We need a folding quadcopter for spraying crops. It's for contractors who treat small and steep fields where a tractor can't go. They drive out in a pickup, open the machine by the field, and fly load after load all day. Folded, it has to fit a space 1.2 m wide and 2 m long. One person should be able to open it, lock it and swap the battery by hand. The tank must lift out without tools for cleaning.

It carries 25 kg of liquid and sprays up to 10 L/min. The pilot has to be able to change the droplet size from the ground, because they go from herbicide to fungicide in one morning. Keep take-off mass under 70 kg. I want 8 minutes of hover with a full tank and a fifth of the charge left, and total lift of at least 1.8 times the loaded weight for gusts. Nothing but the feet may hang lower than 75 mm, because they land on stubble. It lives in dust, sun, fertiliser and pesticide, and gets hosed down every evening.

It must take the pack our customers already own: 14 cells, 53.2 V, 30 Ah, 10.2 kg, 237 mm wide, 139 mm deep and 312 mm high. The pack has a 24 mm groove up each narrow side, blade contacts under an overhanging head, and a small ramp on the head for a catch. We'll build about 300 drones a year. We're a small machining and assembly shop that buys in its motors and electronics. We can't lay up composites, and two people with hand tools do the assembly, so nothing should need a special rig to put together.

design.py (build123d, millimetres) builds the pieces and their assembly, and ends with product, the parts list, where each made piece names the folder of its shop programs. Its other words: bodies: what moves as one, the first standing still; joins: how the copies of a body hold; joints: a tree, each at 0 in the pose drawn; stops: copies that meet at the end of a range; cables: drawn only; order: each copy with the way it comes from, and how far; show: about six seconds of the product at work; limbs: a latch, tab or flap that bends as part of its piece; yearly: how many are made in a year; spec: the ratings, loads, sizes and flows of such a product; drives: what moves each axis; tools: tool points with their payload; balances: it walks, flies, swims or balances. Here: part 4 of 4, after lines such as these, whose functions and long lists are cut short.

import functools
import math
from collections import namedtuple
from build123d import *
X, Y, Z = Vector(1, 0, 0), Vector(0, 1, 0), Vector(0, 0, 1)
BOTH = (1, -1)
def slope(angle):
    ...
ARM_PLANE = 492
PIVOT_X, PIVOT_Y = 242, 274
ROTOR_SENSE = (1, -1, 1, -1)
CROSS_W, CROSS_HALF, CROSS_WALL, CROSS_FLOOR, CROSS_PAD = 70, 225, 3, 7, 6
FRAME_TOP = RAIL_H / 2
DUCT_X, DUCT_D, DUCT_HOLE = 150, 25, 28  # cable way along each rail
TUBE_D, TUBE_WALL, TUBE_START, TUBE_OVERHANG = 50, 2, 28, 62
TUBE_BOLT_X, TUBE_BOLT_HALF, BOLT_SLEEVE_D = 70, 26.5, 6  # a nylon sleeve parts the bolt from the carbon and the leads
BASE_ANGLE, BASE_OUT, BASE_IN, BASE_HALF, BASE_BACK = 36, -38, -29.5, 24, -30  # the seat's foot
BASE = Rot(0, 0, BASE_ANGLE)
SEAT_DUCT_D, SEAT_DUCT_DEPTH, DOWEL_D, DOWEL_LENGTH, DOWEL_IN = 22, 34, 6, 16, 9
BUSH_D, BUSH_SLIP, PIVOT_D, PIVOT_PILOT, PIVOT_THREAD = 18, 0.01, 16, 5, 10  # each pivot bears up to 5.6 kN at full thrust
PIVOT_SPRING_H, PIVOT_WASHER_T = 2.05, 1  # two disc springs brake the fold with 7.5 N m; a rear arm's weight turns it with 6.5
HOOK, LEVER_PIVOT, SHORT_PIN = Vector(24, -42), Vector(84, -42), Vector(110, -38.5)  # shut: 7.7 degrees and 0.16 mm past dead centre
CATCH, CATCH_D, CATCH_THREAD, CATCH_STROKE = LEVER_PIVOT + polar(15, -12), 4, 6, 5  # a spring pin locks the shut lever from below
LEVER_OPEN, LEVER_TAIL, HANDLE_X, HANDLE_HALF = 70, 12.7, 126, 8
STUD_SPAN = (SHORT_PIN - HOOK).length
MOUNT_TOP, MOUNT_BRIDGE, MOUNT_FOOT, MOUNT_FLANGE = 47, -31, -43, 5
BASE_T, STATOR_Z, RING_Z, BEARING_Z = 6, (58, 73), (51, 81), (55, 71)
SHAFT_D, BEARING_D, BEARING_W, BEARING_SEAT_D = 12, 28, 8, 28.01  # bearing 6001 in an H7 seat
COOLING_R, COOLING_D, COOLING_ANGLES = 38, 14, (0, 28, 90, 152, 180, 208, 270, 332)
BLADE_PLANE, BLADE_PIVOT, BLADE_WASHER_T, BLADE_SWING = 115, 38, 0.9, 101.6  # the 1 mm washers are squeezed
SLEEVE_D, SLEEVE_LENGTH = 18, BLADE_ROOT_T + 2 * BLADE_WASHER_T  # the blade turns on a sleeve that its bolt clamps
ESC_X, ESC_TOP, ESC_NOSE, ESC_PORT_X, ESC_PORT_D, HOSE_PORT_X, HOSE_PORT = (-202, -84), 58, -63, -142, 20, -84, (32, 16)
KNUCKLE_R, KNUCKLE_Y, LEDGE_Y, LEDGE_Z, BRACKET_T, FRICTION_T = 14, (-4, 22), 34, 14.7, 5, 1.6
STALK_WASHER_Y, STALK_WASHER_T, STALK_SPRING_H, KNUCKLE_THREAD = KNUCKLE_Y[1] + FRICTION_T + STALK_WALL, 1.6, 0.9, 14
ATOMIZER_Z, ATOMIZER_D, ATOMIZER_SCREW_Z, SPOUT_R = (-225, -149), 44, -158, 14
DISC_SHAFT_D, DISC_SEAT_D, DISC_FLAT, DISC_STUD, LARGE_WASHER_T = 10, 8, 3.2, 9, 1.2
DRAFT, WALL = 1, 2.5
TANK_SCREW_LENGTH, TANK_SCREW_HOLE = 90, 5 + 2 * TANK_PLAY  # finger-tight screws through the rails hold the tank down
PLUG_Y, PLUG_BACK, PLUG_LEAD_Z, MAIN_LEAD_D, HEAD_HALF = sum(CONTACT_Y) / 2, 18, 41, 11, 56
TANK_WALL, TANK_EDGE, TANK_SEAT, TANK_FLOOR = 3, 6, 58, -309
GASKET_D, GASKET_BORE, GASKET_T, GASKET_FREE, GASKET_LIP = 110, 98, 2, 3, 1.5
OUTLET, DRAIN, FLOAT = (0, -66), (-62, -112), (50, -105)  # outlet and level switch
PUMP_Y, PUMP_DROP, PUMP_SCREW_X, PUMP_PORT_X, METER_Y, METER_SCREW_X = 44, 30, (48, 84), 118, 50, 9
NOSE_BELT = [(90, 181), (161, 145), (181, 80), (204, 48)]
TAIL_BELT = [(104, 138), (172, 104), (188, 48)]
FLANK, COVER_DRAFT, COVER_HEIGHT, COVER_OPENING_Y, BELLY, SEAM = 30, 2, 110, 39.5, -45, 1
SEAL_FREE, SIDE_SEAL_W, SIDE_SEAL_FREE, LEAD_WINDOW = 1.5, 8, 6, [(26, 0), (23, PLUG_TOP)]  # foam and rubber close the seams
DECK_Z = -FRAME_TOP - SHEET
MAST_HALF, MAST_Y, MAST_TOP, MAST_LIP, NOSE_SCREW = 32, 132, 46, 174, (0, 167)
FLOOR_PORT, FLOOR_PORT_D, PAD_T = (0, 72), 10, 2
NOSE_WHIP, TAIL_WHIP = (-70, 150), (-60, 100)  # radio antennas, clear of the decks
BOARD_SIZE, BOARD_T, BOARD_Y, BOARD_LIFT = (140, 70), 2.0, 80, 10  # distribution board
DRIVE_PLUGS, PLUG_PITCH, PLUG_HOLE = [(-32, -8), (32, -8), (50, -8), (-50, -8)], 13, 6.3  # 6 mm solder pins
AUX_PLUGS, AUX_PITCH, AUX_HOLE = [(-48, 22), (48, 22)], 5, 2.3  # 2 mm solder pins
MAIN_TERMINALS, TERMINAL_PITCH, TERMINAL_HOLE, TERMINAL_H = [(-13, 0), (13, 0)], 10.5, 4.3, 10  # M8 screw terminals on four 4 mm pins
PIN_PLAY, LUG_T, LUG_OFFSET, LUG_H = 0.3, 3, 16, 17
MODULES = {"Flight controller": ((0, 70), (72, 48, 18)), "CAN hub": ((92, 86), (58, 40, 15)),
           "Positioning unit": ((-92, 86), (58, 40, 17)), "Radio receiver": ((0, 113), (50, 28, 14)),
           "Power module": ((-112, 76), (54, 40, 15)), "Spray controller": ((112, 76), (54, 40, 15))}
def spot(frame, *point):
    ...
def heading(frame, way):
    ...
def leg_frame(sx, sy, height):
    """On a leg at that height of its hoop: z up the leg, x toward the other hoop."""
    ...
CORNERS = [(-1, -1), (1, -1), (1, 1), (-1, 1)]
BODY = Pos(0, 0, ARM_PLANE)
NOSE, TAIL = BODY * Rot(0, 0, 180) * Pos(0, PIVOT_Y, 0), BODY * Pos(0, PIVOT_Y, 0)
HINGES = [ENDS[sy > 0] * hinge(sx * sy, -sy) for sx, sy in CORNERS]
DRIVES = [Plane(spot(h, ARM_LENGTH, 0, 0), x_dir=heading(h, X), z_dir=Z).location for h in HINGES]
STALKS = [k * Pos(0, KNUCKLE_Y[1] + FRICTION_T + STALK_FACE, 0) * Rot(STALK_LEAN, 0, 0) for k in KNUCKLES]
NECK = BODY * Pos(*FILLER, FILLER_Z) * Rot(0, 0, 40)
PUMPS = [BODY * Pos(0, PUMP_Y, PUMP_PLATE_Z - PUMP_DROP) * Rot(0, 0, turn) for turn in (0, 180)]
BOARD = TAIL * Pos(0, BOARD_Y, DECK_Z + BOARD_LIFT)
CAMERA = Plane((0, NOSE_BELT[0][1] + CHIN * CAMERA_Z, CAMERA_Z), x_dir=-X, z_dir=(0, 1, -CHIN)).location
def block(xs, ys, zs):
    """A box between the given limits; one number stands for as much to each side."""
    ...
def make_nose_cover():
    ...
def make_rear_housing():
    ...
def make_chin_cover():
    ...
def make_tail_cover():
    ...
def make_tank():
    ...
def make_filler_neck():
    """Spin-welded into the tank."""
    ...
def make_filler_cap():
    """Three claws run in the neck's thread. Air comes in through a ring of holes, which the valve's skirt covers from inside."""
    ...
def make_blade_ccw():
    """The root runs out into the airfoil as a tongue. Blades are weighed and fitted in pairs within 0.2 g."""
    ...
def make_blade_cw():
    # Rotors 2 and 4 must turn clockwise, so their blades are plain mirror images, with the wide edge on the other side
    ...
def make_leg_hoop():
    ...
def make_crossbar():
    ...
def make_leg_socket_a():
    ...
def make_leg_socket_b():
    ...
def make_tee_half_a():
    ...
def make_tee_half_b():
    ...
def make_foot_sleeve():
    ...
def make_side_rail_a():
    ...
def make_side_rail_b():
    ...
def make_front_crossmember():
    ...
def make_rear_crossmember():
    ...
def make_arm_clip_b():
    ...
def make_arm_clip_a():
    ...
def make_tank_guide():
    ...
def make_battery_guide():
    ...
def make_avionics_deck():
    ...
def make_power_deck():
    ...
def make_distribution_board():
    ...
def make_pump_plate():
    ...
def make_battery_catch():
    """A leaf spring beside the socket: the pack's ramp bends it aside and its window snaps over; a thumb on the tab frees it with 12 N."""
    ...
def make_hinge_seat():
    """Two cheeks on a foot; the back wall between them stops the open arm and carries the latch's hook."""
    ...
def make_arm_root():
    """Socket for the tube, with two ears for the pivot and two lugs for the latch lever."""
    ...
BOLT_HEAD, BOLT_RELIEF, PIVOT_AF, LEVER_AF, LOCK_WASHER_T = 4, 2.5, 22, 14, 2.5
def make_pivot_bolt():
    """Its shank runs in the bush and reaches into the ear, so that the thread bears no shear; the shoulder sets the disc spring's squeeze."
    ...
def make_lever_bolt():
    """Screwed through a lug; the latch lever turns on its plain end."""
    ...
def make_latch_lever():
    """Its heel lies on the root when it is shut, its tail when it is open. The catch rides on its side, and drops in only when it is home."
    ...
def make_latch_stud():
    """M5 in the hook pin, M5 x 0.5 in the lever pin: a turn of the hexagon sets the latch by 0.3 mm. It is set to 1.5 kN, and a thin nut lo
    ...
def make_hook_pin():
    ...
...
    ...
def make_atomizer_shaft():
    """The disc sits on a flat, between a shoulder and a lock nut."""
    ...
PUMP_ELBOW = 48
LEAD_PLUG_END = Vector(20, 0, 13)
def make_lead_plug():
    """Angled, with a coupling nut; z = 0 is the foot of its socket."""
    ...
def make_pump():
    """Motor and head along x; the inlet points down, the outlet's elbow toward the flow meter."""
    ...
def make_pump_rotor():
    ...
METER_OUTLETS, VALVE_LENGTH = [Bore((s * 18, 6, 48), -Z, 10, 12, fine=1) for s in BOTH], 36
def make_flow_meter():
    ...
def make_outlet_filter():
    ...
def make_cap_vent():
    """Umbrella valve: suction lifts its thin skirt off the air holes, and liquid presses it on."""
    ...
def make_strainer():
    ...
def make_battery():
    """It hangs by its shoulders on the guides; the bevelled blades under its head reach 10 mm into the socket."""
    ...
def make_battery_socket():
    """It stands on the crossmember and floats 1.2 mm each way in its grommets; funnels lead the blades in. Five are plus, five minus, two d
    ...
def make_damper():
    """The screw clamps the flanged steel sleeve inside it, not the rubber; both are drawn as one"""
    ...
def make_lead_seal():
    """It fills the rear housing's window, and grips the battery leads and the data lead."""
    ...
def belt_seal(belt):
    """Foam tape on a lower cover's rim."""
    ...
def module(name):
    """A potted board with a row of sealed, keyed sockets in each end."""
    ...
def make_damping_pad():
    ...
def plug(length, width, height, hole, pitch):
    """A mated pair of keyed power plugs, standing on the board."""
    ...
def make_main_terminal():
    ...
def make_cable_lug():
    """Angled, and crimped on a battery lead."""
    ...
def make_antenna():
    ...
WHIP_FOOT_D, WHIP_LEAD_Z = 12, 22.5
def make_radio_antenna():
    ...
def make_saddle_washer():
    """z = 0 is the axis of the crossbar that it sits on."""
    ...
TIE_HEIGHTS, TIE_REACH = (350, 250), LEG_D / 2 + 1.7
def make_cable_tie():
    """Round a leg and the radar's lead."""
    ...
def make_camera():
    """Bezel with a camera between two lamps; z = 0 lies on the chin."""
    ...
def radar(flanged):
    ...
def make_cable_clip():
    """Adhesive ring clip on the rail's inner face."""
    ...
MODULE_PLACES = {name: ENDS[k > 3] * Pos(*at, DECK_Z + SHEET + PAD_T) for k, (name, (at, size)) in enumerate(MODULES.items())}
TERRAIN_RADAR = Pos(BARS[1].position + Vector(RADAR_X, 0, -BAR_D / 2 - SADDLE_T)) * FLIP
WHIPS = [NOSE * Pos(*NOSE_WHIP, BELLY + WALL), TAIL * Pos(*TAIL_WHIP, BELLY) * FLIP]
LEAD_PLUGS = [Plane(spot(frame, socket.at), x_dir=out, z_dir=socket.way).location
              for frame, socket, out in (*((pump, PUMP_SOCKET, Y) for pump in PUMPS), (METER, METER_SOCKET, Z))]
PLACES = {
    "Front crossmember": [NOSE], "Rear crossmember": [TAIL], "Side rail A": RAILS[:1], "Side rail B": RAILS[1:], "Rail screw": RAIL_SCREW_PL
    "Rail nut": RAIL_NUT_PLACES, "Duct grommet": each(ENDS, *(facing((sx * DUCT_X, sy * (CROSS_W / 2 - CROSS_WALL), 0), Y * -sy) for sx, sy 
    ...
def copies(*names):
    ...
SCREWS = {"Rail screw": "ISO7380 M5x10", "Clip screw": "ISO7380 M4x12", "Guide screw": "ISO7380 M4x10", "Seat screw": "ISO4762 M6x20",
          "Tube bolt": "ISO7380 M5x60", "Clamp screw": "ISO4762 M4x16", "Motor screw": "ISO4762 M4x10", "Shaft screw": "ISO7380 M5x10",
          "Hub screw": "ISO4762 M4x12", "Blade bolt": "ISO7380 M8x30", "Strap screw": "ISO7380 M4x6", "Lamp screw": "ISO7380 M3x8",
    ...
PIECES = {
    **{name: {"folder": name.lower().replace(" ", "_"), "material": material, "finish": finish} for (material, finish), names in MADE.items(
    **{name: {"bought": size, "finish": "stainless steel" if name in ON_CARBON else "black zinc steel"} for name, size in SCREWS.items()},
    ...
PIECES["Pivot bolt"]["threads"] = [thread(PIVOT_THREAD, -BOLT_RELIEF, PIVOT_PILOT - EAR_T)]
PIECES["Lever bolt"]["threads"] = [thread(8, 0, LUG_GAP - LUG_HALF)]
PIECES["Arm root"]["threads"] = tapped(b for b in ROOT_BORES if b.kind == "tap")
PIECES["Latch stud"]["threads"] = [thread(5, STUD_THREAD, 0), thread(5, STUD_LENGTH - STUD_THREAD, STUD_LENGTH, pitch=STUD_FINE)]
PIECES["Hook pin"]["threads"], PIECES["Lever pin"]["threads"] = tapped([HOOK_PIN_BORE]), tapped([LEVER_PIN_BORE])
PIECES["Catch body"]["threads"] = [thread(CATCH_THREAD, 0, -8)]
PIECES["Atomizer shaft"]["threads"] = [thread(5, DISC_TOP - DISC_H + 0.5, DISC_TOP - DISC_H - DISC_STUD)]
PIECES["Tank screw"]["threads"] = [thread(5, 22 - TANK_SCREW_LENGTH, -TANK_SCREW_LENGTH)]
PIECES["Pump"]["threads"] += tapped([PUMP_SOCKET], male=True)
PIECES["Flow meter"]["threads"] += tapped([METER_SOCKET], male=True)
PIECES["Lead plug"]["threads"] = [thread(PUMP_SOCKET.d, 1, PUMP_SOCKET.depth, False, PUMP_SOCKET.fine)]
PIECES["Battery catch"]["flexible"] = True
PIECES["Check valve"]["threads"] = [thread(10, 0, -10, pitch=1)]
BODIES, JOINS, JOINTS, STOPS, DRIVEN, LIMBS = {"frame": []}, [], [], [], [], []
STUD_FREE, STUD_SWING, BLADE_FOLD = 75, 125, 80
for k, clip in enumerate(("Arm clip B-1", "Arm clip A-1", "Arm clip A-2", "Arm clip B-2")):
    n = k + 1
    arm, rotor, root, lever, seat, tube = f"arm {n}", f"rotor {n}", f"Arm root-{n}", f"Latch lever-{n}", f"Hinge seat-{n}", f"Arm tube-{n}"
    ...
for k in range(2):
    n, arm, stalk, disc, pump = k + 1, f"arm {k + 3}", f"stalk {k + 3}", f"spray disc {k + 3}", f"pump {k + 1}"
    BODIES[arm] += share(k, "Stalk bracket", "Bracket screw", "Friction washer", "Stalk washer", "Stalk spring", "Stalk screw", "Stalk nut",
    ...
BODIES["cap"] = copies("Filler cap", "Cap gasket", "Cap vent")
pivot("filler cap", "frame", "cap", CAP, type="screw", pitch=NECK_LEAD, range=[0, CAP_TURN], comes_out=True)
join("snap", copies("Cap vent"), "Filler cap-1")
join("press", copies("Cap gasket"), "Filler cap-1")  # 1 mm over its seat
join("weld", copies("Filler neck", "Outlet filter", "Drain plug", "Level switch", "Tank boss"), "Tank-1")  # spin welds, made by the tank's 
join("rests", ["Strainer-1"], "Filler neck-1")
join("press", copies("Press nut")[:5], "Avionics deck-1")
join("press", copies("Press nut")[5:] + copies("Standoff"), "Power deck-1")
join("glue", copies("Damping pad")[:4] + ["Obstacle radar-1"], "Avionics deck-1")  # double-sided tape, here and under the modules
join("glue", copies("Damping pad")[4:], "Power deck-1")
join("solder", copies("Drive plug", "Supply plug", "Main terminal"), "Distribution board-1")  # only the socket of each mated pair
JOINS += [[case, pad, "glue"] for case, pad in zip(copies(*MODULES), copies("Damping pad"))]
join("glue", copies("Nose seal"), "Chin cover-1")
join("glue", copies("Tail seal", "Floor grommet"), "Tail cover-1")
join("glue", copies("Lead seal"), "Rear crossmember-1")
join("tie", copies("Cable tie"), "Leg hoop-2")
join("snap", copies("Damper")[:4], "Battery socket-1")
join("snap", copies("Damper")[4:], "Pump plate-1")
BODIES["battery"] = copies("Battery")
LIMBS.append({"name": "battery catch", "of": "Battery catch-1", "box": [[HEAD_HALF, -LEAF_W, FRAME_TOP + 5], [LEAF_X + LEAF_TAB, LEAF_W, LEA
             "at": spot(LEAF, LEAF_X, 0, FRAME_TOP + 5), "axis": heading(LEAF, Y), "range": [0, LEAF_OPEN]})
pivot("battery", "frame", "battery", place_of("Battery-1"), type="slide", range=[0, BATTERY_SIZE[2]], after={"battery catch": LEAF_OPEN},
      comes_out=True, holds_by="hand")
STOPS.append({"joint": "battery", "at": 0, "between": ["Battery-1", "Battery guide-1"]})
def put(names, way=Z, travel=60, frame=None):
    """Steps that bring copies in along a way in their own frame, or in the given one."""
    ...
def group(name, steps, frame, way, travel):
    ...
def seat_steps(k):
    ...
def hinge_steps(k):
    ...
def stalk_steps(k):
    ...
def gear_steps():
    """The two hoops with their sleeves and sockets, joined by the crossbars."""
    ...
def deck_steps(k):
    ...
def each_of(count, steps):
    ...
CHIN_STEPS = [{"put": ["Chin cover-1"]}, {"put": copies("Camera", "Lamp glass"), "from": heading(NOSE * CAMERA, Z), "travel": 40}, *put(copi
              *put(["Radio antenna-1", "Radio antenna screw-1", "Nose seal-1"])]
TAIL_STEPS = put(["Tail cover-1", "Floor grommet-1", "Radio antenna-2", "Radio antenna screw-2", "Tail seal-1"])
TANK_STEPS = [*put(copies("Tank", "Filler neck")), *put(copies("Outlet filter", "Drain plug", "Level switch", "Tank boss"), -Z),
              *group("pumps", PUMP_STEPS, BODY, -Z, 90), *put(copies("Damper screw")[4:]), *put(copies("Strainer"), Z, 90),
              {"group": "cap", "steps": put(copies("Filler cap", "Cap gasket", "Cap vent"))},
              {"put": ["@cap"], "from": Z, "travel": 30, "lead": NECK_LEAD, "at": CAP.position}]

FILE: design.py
# Leads and hoses are threaded as each deck and arm goes on, and each latch is set and locked once it is on its arm
ORDER = [
    {"put": ["Front crossmember-1"]}, *put(copies("Side rail A", "Side rail B", "Rear crossmember"), Y, 60, BODY), *put(copies("Rail screw", "Seat dowel")),
    *put(copies("Rail nut", "Duct grommet"), Z, 15), *each_of(4, seat_steps), *put(copies("Seat screw", "Seat grommet"), Z, 120),
    *put(copies("Tank guide", "Battery guide", "Guide screw", "Cable clip"), Z, 70), *put(copies("Arm clip A", "Arm clip B"), X), *put(copies("Clip screw")),
    *each_of(2, deck_steps), *gear_steps(), *put(copies("Saddle washer", "Terrain radar", "Radar screw"), Z, 40),
    {"put": copies("Cable tie"), "in_place": "tied"}, *put(copies("Battery catch", "Battery catch screw", "Lead seal")),
    *group("socket", put(copies("Battery socket") + copies("Damper")[:4]), BODY, Z, 80), *put(copies("Damper screw")[:4] + copies("Cable lug", "Lug screw")),
    *each_of(4, hinge_steps), *each_of(2, stalk_steps),
    *put(copies("Side seal"), Y, 20), *group("chin", CHIN_STEPS, BODY, -Z, 90), *group("tail", TAIL_STEPS, BODY, -Z, 60),
    *put(copies("Nose cover", "Rear housing"), Z, 110), *put(copies("Cover screw")),
    *group("tank", TANK_STEPS, BODY, Z, 500), *put(copies("Tank screw"), Z, 100), *put(copies("Lead plug"), Z, 15), *put(copies("Battery"), Z, 330),
    *put(copies("Blade hub", "Hub screw")), *put(copies("Blade sleeve") + copies("Blade washer")[1::2] + copies("Blade CCW", "Blade CW"), Z, 40, BODY),
    *put(copies("Blade washer")[::2] + copies("Cap plate", "Blade bolt")),
]


# ---------------------------------------------------------------- cables and hoses

CABLES = []
FLOWS = [{"of": "water", "bar": 0.05, "in": spot(NECK, 0, 0, 10), "out": spot(BODY, 28, OUTLET[1], TANK_FLOOR - 34)},
         *({"of": "water", "bar": 0.5, "in": spot(stalk, 0, 5, ATOMIZER_Z[1] + 6), "out": spot(stalk, 0, SPOUT_R, ATOMIZER_Z[0] - 3)} for stalk in STALKS)]
# A sheathed lead of several cores is one cable. An arm's leads part at bullet plugs in the crossmember's bay, and hose and cable
# have 50 mm of slack in the tube for the stalk's swing; neither plugs nor slack are drawn
PLUS, MINUS, SIGNAL, HOSE, BUS = (5, "red rubber"), (5, "black rubber"), (3, "grey rubber"), (8, "black rubber"), (4, "black rubber")
PHASE = (4.5, "black rubber")


def on(frame, *points, body="frame"):
    return [(body, spot(frame, p)) for p in points]


def lay(kind, corners):
    """A cable along straight runs; each corner is bent as widely as its neighbours allow, up to five diameters."""
    (d, finish), points = kind, [p for _, p in corners]
    runs = [b - a for a, b in zip(points, points[1:])]
    need = [0, *(slope(a.get_angle(b) / 2) for a, b in zip(runs, runs[1:])), 0]
    room = [(run.length - 0.5) / max(need[k] + need[k + 1], 1e-6) for k, run in enumerate(runs)]
    through = []
    for k, (body, point) in enumerate(corners):
        before, after = runs[max(k - 1, 0)].normalized(), runs[min(k, len(runs) - 1)].normalized()
        reach = need[k] * min(5 * d, *room[max(k - 1, 0):k + 1])
        through += [[body, point, after]] if reach < 1 else [[body, point - before * reach, before], [body, point + after * reach, after]]
    CABLES.append({"d": d, "finish": finish, "through": through})


def through_arm(k, across, up, lift=0):
    """From the bay in the crossmember through the seat, across the fold's axis and into the tube."""
    up *= math.copysign(1, heading(HINGES[k], Z).Z)
    bend = Vector(-across * slope(BASE_ANGLE / 2), across, up)
    aside = 1.3 * across + math.copysign(BOLT_SLEEVE_D + 1, across)
    return [*on(HINGES[k] * BASE, (-92, across + lift, up)), *on(HINGES[k], bend), *on(HINGES[k], (TUBE_BOLT_X, aside, up), (200, aside, up), body=f"arm {k + 1}")]


def port(name, end, row, out=16):
    """A cased module's socket and a point before it."""
    half = MODULES[name][1][0] / 2
    return on(MODULE_PLACES[name], (end * (half - 2), 8 * row, 8), (end * (half + out), 8 * row, 8))


def rising(x, y, height, top):
    return on(BOARD, (x, y, BOARD_T + height), (x, y, top - DECK_Z - BOARD_LIFT))


def along_rail(sx, x, z, *ys):
    return on(BODY, *((sx * (DUCT_X + x), y, z) for y in ys))


OUTSIDE, INSIDE = PIVOT_Y + 56, PIVOT_Y - 40
for k, (sx, sy) in enumerate(CORNERS):
    arm, drive, (px, py) = f"arm {k + 1}", DRIVES[k], DRIVE_PLUGS[k]

    def to_controller(x, y):
        return on(drive, (ESC_PORT_X - 90, y, 4), (ESC_PORT_X + x, y, 4), (ESC_PORT_X + x, y, TUBE_D / 2), body=arm)

    for s, kind in zip(BOTH, (PLUS, MINUS)):
        lead = rising(px, py + s * PLUG_PITCH / 2, 30, 29 + 6 * (sy < 0))
        if sy < 0:
            lead += [*on(TAIL, (sx * 88, 72 + 5 * s, 35), (sx * (DUCT_X + 3 * s), 72 + 5 * s, -7)), *along_rail(sx, 3 * s, -7, -INSIDE - 10)]
        else:
            lead += on(TAIL, (sx * (DUCT_X + 3 * s), 72 + 5 * s, 7), (sx * (DUCT_X + 3 * s), 28, 7))
        lay(kind, [*lead, *through_arm(k, -5, 3 * s, 9 * (sy < 0)), *to_controller(-2, 4 * s)])
    row = -1 if sy < 0 else 0
    signal = [*port("Flight controller", -sx, row, 8), *on(NOSE, (-sx * 66, 59 + 4 * row, -12), (-sx * (DUCT_X - 8), 59 + 4 * row, 2 + 4 * row))]
    signal += along_rail(sx, -8, 2 + 4 * row, INSIDE if sy > 0 else -PIVOT_Y - 26)
    lay(SIGNAL, [*signal, *through_arm(k, 0.5, 7), *to_controller(-7, 0)])
    for y, (_, colour) in zip(BOTH, (PLUS, MINUS)):
        lay((1.5, colour), on(drive, (ESC_PORT_X + 6, y, TUBE_D / 2), (ESC_PORT_X + 6, y, 12), (TUBE_OVERHANG - 18, y, 12), body=arm))
    for x, y in ((1.4, -2.5), (-2.8, 0), (1.4, 2.5)):
        lay(PHASE, on(drive, (ESC_NOSE, y, 32.4 - x), (x - COOLING_R, y, 32.4 - x), (x - COOLING_R, y, MOUNT_TOP + 2.5),
                      (x - COOLING_R, y, STATOR_Z[0] - 2), (-41.5, 2 * y, STATOR_Z[0] + 9), body=arm))

for k, sx in enumerate(BOTH):
    arm, drive, stalk = f"arm {k + 3}", DRIVES[k + 2], f"stalk {k + 3}"

    def to_atomizer(y, x_in, y_in, end):
        # Out of the tube, close along the motor mount and down the hollow stalk
        return [*on(drive, (ESC_PORT_X - 90, sx * y, -12), (HOSE_PORT_X - 12, sx * y, -12), (HOSE_PORT_X + 13, sx * y, -37), (-36, sx * (40 + y), -34), body=arm),
                *on(STALKS[k], (x_in, y_in + 2, 54), (x_in, y_in, -20), (x_in, y_in, end), body=stalk)]

    lay(HOSE, on(BODY, (sx * 30, OUTLET[1], TANK_FLOOR - 34), (sx * 62, OUTLET[1], TANK_FLOOR - 34)) + on(PUMPS[k], (68, 0, -36), (PUMP_PORT_X - 18, 0, -36)))
    lay(HOSE, on(PUMPS[k], (PUMP_PORT_X - 18, 0, PUMP_ELBOW), (44, 0, PUMP_ELBOW)))
    lay(HOSE, [*on(PLACES["Check valve"][k], (0, 0, VALVE_LENGTH)), *on(BODY, (sx * 18, METER_Y + 6, 0)), *along_rail(sx, -1, 0, METER_Y + 6, INSIDE - 2),
               *through_arm(k + 2, 4, 0), *to_atomizer(2.5, 0, 5, ATOMIZER_Z[1] + 8)])
    feed = [*port("Spray controller", 1, -1, 19), *on(TAIL, (DUCT_X + 7, 46, 2), (DUCT_X + 6, 10, 2))] if sx > 0 else \
        [*port("Spray controller", -1, -1, 12), *on(TAIL, (73, 52, 18), (8 - DUCT_X, 52, 6), (8 - DUCT_X, 24, 6))]
    lay(BUS, [*feed, *through_arm(k + 2, 0.5, -7), *to_atomizer(-4, -sx * 6, -1, ATOMIZER_Z[1])])
    lay(SIGNAL, [*port("Positioning unit", sx, sx, 12), *(on(NOSE, (-51, 97, 8), (140, 97, 8)) if sx > 0 else []), *on(NOSE, (sx * 160, 52, 10), (sx * 160, 52, 42))])
    x, y = MAIN_TERMINALS[k]
    lay((MAIN_LEAD_D, (PLUS, MINUS)[k][1]), [*on(TAIL, (x, PLUG_BACK, PLUG_LEAD_Z)), *reversed(rising(x, y - LUG_OFFSET, TERMINAL_H + LUG_H, PLUG_LEAD_Z))])


def to_tank(row, x, z, y):
    """From the spray controller along the rail to behind the tank."""
    return [*port("Spray controller", 1, row, 11 + x), *along_rail(1, x, z, OUTSIDE - 8, y)]


def plugged(k, run):
    """The last straight run into a lead plug."""
    return on(LEAD_PLUGS[k], LEAD_PLUG_END + X * run, LEAD_PLUG_END)


lay(SIGNAL, [*to_tank(0, 8, -3, 68), *on(BODY, (50, 68, -3), (50, 76, -250)), *plugged(0, 16)])
lay(SIGNAL, [*to_tank(1, 5, -1, 72), *on(BODY, (-50, 72, -1), (-50, 76, -250)), *plugged(1, 16)])
lay(SIGNAL, [*port("Spray controller", -1, 0, 9), *on(TAIL, (76, 60, 6), (DUCT_X - 7, 50, -4)), *along_rail(1, -7, -4, 64),
             *on(BODY, (30, 64, -8)), *plugged(2, 40)])
lay(SIGNAL, on(BODY, (*FLOAT, TANK_FLOOR - 8), (*FLOAT, TANK_FLOOR - 21), (24, -20, TANK_FLOOR - 14), (0, 30, TANK_FLOOR - 14), (0, 80, TANK_FLOOR - 14),
               (0, 80, TANK_FLOOR + 16), (0, METER_Y + 15, TANK_FLOOR + 16)))
lay(BUS, [*rising(*AUX_PLUGS[0], 16, 16), *on(TAIL, (-112, 84, 16), (-112, 84, -13))])
lay((5, BUS[1]), [*rising(*AUX_PLUGS[1], 16, 16), *on(TAIL, (112, 84, 16), (112, 84, -13))])
lay(SIGNAL, [*port("Power module", 1, 1, 10), *on(TAIL, (-75, 120, -10), (75, 120, -10)), *reversed(port("Spray controller", -1, 1, 10))])
lay(SIGNAL, [*on(TAIL, (0, PLUG_BACK, PLUG_LEAD_Z), (0, 45, PLUG_LEAD_Z), (0, 45, 10), (-74, 45, 10), (-74, 68, 10)), *reversed(port("Power module", 1, -1, 11))])
PORT_Y = FLOOR_PORT[1]
lay(SIGNAL, [*port("Power module", 1, 0, 4), *on(TAIL, (-70, 76, -26), (0, PORT_Y + 1.6, -26), (0, PORT_Y + 1.6, BELLY - 14), (-120, 40, BELLY - 14)),
             *on(leg_frame(*CORNERS[3], TIE_HEIGHTS[0]), (TIE_REACH, 0, 22)), *on(leg_frame(*CORNERS[3], TIE_HEIGHTS[1]), (TIE_REACH, 0, -24)),
             *on(TERRAIN_RADAR, (0, 18, -26), (0, 18, 0))])
lay(SIGNAL, [*port("Radio receiver", -1, 1, -NOSE_WHIP[0] - 25), *on(WHIPS[0], (0, -WHIP_FOOT_D / 2, WHIP_LEAD_Z))])
lay(SIGNAL, [*port("Radio receiver", 1, 0, 22), *on(NOSE, (70, 108, -4), (DUCT_X - 8, 74, -5.5)), *along_rail(-1, -8, -5.5, OUTSIDE - 6),
             *on(TAIL, (-100, 42, -26), (-30, 42, -26), (0, PORT_Y - 1.6, -26), (0, PORT_Y - 1.6, BELLY - WHIP_LEAD_Z)),
             *on(WHIPS[1], (30, 0, WHIP_LEAD_Z), (WHIP_FOOT_D / 2, 0, WHIP_LEAD_Z))])
lay(BUS, [*port("Power module", -1, 0, 18), *along_rail(-1, 7, 1, OUTSIDE - 8, 8 - OUTSIDE), *reversed(port("CAN hub", 1, 0, 28))])
lay(SIGNAL, [*port("CAN hub", -1, -1)[:1], *port("Flight controller", 1, 1)[:1]])
lay(SIGNAL, [*port("Positioning unit", 1, -1)[:1], *port("Flight controller", -1, 1)[:1]])
lay(SIGNAL, [*port("CAN hub", -1, 1, 6), *reversed(port("Radio receiver", 1, -1, 8))])
lay(SIGNAL, [*port("CAN hub", 1, 1, 12), *on(NOSE, (120, 122, 6), (70, MAST_Y + 6, 19), (29.5, MAST_Y + 6, 19))])
lay(SIGNAL, [*port("Radio receiver", 1, 1, 12), *on(NOSE * CAMERA, (-37, -4, -22))])


# ---------------------------------------------------------------- show

def all_four(**values):
    return {f"{name.replace('_', ' ')} {n}": value for name, value in values.items() for n in range(1, 5)}


def unlatched(angle):
    """Lever and stud while the long pin slides straight out of the hook."""
    pin = LEVER_PIVOT + (SHORT_PIN - LEVER_PIVOT).rotate(Axis.Z, -angle)
    swing = math.degrees(math.asin((pin.Y - HOOK.Y) / STUD_SPAN) - math.asin((SHORT_PIN.Y - HOOK.Y) / STUD_SPAN))
    return {"move": all_four(latch=-angle, latch_stud=angle + swing), "seconds": 0.2, "steady": True}


def running(turns, spraying):
    spin = {f"rotor {k + 1}": 360 * turns * sense for k, sense in enumerate(ROTOR_SENSE)}
    return {**spin, **{name: 360 * spraying for name in ("pump 1", "pump 2", "spray disc 3", "spray disc 4")}}


OPENING = [unlatched(angle) for angle in (0, LEVER_OPEN / 2, LEVER_OPEN)]
SHOW = [{"move": all_four(catch=CATCH_STROKE), "seconds": 0.2}, *OPENING[1:], {"move": all_four(latch_stud=STUD_FREE), "seconds": 0.2},
        {"move": all_four(fold=30), "seconds": 0.8}, {"move": all_four(fold=0), "seconds": 0.8}, *reversed(OPENING), {"move": all_four(catch=0), "seconds": 0.2},
        {"move": running(2, 0), "seconds": 1.2, "steady": True}, {"move": running(10, 10), "seconds": 2.8, "steady": True}]


def placed(name, piece=None):
    piece = piece or screw(SCREWS[name])
    return [place * piece for place in PLACES[name]]


if __name__ == "__main__":
    assembly = Compound(children=[
        *placed("Front crossmember", make_front_crossmember()),  # Front crossmember
        *placed("Rear crossmember", make_rear_crossmember()),  # Rear crossmember
        *placed("Side rail A", make_side_rail_a()),  # Side rail A
        *placed("Side rail B", make_side_rail_b()),  # Side rail B
        *placed("Rail screw"),  # Rail screw
        *placed("Rail nut", make_rail_nut()),  # Rail nut
        *placed("Duct grommet", stack(DUCT_D, (DUCT_HOLE, -CROSS_WALL - 1, 0), (DUCT_HOLE + 5, 0, 1.5))),  # Duct grommet
        *placed("Seat grommet", stack(19, (SEAT_DUCT_D, BASE_OUT - BASE_IN - SEAT_DUCT_DEPTH + 0.5, 0), (25, 0, 1.5))),  # Seat grommet
        *placed("Tube grommet", make_tube_grommet()),  # Tube grommet
        *placed("Arm clip A", make_arm_clip_a()),  # Arm clip A
        *placed("Arm clip B", make_arm_clip_b()),  # Arm clip B
        *placed("Clip screw"),  # Clip screw
        *placed("Tank guide", make_tank_guide()),  # Tank guide
        *placed("Battery guide", make_battery_guide()),  # Battery guide
        *placed("Guide screw"),  # Guide screw
        *placed("Cable clip", make_cable_clip()),  # Cable clip
        *placed("Hinge seat", make_hinge_seat()),  # Hinge seat
        *placed("Seat screw"),  # Seat screw
        *placed("Seat dowel", dowel(DOWEL_D, DOWEL_LENGTH)),  # Seat dowel
        *placed("Pivot bush", stack(PIVOT_D + 0.04, (24, -1, 0), (BUSH_D - BUSH_SLIP, 0, 7))),  # Pivot bush
        *placed("Pivot spring", make_pivot_spring()),  # Pivot spring
        *placed("Pivot washer", stack(PIVOT_D + 0.2, (PIVOT_AF, 0, PIVOT_WASHER_T))),  # Pivot washer
        *placed("Pivot bolt", make_pivot_bolt()),  # Pivot bolt
        *placed("Arm root", make_arm_root()),  # Arm root
        *placed("Catch body", make_catch_body()),  # Catch body
        *placed("Catch pin", make_catch_pin()),  # Catch pin
        *placed("Bolt sleeve", stack(5.1, (BOLT_SLEEVE_D, 0.5 - TUBE_BOLT_HALF, TUBE_BOLT_HALF - 0.5))),  # Bolt sleeve
        *placed("Tube bolt"),  # Tube bolt
        *placed("Tube nut", lock_nut(5)),  # Tube nut
        *placed("Latch lever", make_latch_lever()),  # Latch lever
        *placed("Lever bolt", make_lever_bolt()),  # Lever bolt
        *placed("Lock washer", stack(8.7, (13.5, 0, LOCK_WASHER_T))),  # Lock washer
        *placed("Lever washer", stack(6.4, (12, 0, 0.5))),  # Lever washer
        *placed("Latch stud", make_latch_stud()),  # Latch stud
        *placed("Hook pin", make_hook_pin()),  # Hook pin
        *placed("Lever pin", make_lever_pin()),  # Lever pin
        *placed("Stud nut", thin_nut(5)),  # Stud nut
        *placed("Arm tube", make_arm_tube()),  # Arm tube
        *placed("Motor mount", make_motor_mount()),  # Motor mount
        *placed("Clamp screw"),  # Clamp screw
        *placed("Key screw"),  # Key screw
        *placed("Port grommet", make_port_grommet()),  # Port grommet
        *placed("Motor base", make_motor_base()),  # Motor base
        *placed("Motor screw"),  # Motor screw
        *placed("Stator", make_stator()),  # Stator
        *placed("Lead grommet", stack(11.6, (COOLING_D, -BASE_T, 0), (16, 0, 1))),  # Lead grommet
        *placed("Bearing outer ring", stack(17.2, (BEARING_D, 0, BEARING_W))),  # Bearing outer ring
        *placed("Bearing inner ring", stack(SHAFT_D, (17.1, 0, BEARING_W))),  # Bearing inner ring
        *placed("Motor bell", make_motor_bell()),  # Motor bell
        *placed("Magnet ring", make_magnet_ring()),  # Magnet ring
        *placed("Motor shaft", make_motor_shaft()),  # Motor shaft
        *placed("Bearing spacer", stack(12.1, (16, 0, BEARING_Z[1] - BEARING_Z[0] - BEARING_W))),  # Bearing spacer
        *placed("Shaft washer", stack(5.3, (15, 0, LARGE_WASHER_T))),  # Shaft washer
        *placed("Shaft screw"),  # Shaft screw
        *placed("Blade hub", make_blade_hub()),  # Blade hub
        *placed("Hub screw"),  # Hub screw
        *placed("Cap plate", make_cap_plate()),  # Cap plate
        *placed("Blade CCW", make_blade_ccw()),  # Blade CCW
        *placed("Blade CW", make_blade_cw()),  # Blade CW
        *placed("Blade sleeve", stack(8.2, (SLEEVE_D, 0, SLEEVE_LENGTH))),  # Blade sleeve
        *placed("Blade washer", stack(SLEEVE_D + 0.2, (26, 0, BLADE_WASHER_T))),  # Blade washer
        *placed("Blade bolt"),  # Blade bolt
        *placed("Speed controller", make_speed_controller()),  # Speed controller
        *placed("Controller strap", make_controller_strap()),  # Controller strap
        *placed("Strap screw"),  # Strap screw
        *placed("Lamp body", make_lamp_body()),  # Lamp body
        *placed("Lamp lens", make_lamp_lens()),  # Lamp lens
        *placed("Lamp screw"),  # Lamp screw
        *placed("Stalk bracket", make_stalk_bracket()),  # Stalk bracket
        *placed("Bracket screw"),  # Bracket screw
        *placed("Stalk", make_stalk()),  # Stalk
        *placed("Friction washer", stack(6.4, (24, 0, FRICTION_T))),  # Friction washer
        *placed("Stalk washer", stack(6.4, (18, 0, STALK_WASHER_T))),  # Stalk washer
        *placed("Stalk spring", make_stalk_spring()),  # Stalk spring
        *placed("Stalk screw"),  # Stalk screw
        *placed("Stalk nut", thin_nut(6)),  # Stalk nut
        *placed("Atomizer motor", make_atomizer_motor()),  # Atomizer motor
        *placed("Atomizer shaft", make_atomizer_shaft()),  # Atomizer shaft
        *placed("Atomizer screw"),  # Atomizer screw
        *placed("Spray disc", make_spray_disc()),  # Spray disc
        *placed("Disc washer", stack(5.3, (15, 0, LARGE_WASHER_T))),  # Disc washer
        *placed("Disc nut", lock_nut(5)),  # Disc nut
        *placed("Leg hoop", make_leg_hoop()),  # Leg hoop
        *placed("Foot sleeve", make_foot_sleeve()),  # Foot sleeve
        *placed("Leg socket A", make_leg_socket_a()),  # Leg socket A
        *placed("Leg socket B", make_leg_socket_b()),  # Leg socket B
        *placed("Socket screw"),  # Socket screw
        *placed("Leg bolt"),  # Leg bolt
        *placed("Leg nut", lock_nut(5)),  # Leg nut
        *placed("Crossbar", make_crossbar()),  # Crossbar
        *placed("Tee half A", make_tee_half_a()),  # Tee half A
        *placed("Tee half B", make_tee_half_b()),  # Tee half B
        *placed("Tee screw"),  # Tee screw
        *placed("Bar screw"),  # Bar screw
        *placed("Tee nut", lock_nut(3)),  # Tee nut
        *placed("Avionics deck", make_avionics_deck()),  # Avionics deck
        *placed("Power deck", make_power_deck()),  # Power deck
        *placed("Deck screw"),  # Deck screw
        *placed("Press nut", stack(3, (4.2, -0.9, 0), (6.3, 0, 1.5))),  # Press nut
        *placed("Damping pad", make_damping_pad()),  # Damping pad
        *placed("Flight controller", module("Flight controller")),  # Flight controller
        *placed("CAN hub", module("CAN hub")),  # CAN hub
        *placed("Positioning unit", module("Positioning unit")),  # Positioning unit
        *placed("Radio receiver", module("Radio receiver")),  # Radio receiver
        *placed("Power module", module("Power module")),  # Power module
        *placed("Spray controller", module("Spray controller")),  # Spray controller
        *placed("Antenna", make_antenna()),  # Antenna
        *placed("Antenna screw"),  # Antenna screw
        *placed("Obstacle radar", radar(False)),  # Obstacle radar
        *placed("Terrain radar", radar(True)),  # Terrain radar
        *placed("Radar screw"),  # Radar screw
        *placed("Saddle washer", make_saddle_washer()),  # Saddle washer
        *placed("Cable tie", make_cable_tie()),  # Cable tie
        *placed("Radio antenna", make_radio_antenna()),  # Radio antenna
        *placed("Radio antenna screw"),  # Radio antenna screw
        *placed("Floor grommet", stack(6.6, (FLOOR_PORT_D, -WALL - 1, 0), (FLOOR_PORT_D + 4, 0, 1))),  # Floor grommet
        *placed("Camera", make_camera()),  # Camera
        *placed("Lamp glass", stack(0, (12, 0, 2.5))),  # Lamp glass
        *placed("Camera screw"),  # Camera screw
        *placed("Distribution board", make_distribution_board()),  # Distribution board
        *placed("Standoff", stack(3, (4.2, 0, BOARD_LIFT))),  # Standoff
        *placed("Board screw"),  # Board screw
        *placed("Drive plug", plug(25, 12, 30, PLUG_HOLE, PLUG_PITCH)),  # Drive plug
        *placed("Supply plug", plug(11, 6, 16, AUX_HOLE, AUX_PITCH)),  # Supply plug
        *placed("Main terminal", make_main_terminal()),  # Main terminal
        *placed("Cable lug", make_cable_lug()),  # Cable lug
        *placed("Lug screw"),  # Lug screw
        *placed("Battery socket", make_battery_socket()),  # Battery socket
        *placed("Damper", make_damper()),  # Damper
        *placed("Damper screw"),  # Damper screw
        *placed("Lead seal", make_lead_seal()),  # Lead seal
        *placed("Battery catch", make_battery_catch()),  # Battery catch
        *placed("Battery catch screw"),  # Battery catch screw
        *placed("Battery", make_battery()),  # Battery
        *placed("Nose cover", make_nose_cover()),  # Nose cover
        *placed("Chin cover", make_chin_cover()),  # Chin cover
        *placed("Rear housing", make_rear_housing()),  # Rear housing
        *placed("Tail cover", make_tail_cover()),  # Tail cover
        *placed("Cover screw"),  # Cover screw
        *placed("Nose seal", belt_seal(NOSE_BELT)),  # Nose seal
        *placed("Tail seal", belt_seal(TAIL_BELT)),  # Tail seal
        *placed("Side seal", block(SIDE_SEAL_W / 2, (0, SIDE_SEAL_FREE), FRAME_TOP)),  # Side seal
        *placed("Tank", make_tank()),  # Tank
        *placed("Filler neck", make_filler_neck()),  # Filler neck
        *placed("Strainer", make_strainer()),  # Strainer
        *placed("Filler cap", make_filler_cap()),  # Filler cap
        *placed("Cap gasket", stack(GASKET_BORE, (GASKET_D, 0, GASKET_FREE))),  # Cap gasket
        *placed("Cap vent", make_cap_vent()),  # Cap vent
        *placed("Outlet filter", make_outlet_filter()),  # Outlet filter
        *placed("Drain plug", stack(0, (21.8, 0, TANK_WALL), (42, -6, 0), (34, -18, -6))),  # Drain plug
        *placed("Level switch", stack(0, (9.8, 0, 40), (24, -8, 0))),  # Level switch
        *placed("Tank boss", make_tank_boss()),  # Tank boss
        *placed("Pump plate", make_pump_plate()),  # Pump plate
        *placed("Tank screw", stack(0, (5, -TANK_SCREW_LENGTH, 0), (20, 0, 4))),  # Tank screw
        *placed("Lead plug", make_lead_plug()),  # Lead plug
        *placed("Pump", make_pump()),  # Pump
        *placed("Pump rotor", make_pump_rotor()),  # Pump rotor
        *placed("Flow meter", make_flow_meter()),  # Flow meter
        *placed("Check valve", stack(0, (10, -10, 0), (16, 0, 26), (13, 26, VALVE_LENGTH))),  # Check valve
        *placed("Pump screw"),  # Pump screw
    ])

product = {
    "name": "Folding four-arm crop-spraying drone",
    "yearly": 300,
    "pieces": PIECES,
    "bodies": BODIES,
    "joins": JOINS,
    "joints": JOINTS,
    "stops": STOPS,
    "limbs": LIMBS,
    "drives": DRIVEN,
    "tools": [{"on": "Tank-1", "at": [0, -80, ARM_PLANE - 60], "payload_kg": 25}],  # 25 L of spray in a tank of 27.5 L, as one point
    "balances": True,
    # Rails. The modules are potted and the plugs sealed; the board and its lugs get a thick silicone coat, which is not drawn
    #   53.2 V main: battery (own switch and 400 A slow fuse) > 500 A peak blade socket > two 35 mm2 silicone leads > bolted lugs >
    #     distribution board; 160 A in loaded hover, 210 A continuous, 455 A for 3 s.
    #   53.2 V drives: four 150 A peak plugs > two 6 mm2 leads an arm > speed controller > three phase leads > stator;
    #     37 A each in loaded hover, 49 A continuous, 110 A for 3 s.
    #   53.2 V spray: 20 A fuse > supply plug > spray controller > one cable to each pump (1.2 A) and each atomizer (5.1 A).
    #   12 V 5 A: 3 A fuse > supply plug > power module > bus cables with CAN > terrain radar, spray controller, and CAN hub in the nose.
    #   5 V: CAN hub > flight controller. Each tip lamp hangs on its speed controller.
    # Signals, each in a sheathed lead of four cores with its supply and return
    #   Flight controller > one throttle and data lead to each speed controller; the motors have no encoders and no brakes.
    #   Antennas > positioning unit > flight controller. Camera > radio receiver > CAN hub. Obstacle radar > CAN hub.
    #   Battery (charge, cell voltages, temperature) > socket's data contacts > power module > CAN. Two radio antennas > coax > radio receiver.
    #   Level switch > flow meter > spray controller. No stop button: the radio disarms, the battery's switch isolates.
    # Liquid (air follows through the cap's valve): tank > outlet filter > two pumps > flow meter > 8 mm hoses through the rear arms > spouts > discs.
    "cables": CABLES,
    "order": ORDER,
    "show": SHOW,
    "spec": {"grams": 33600, "volts": 53.2, "flows": FLOWS},
}
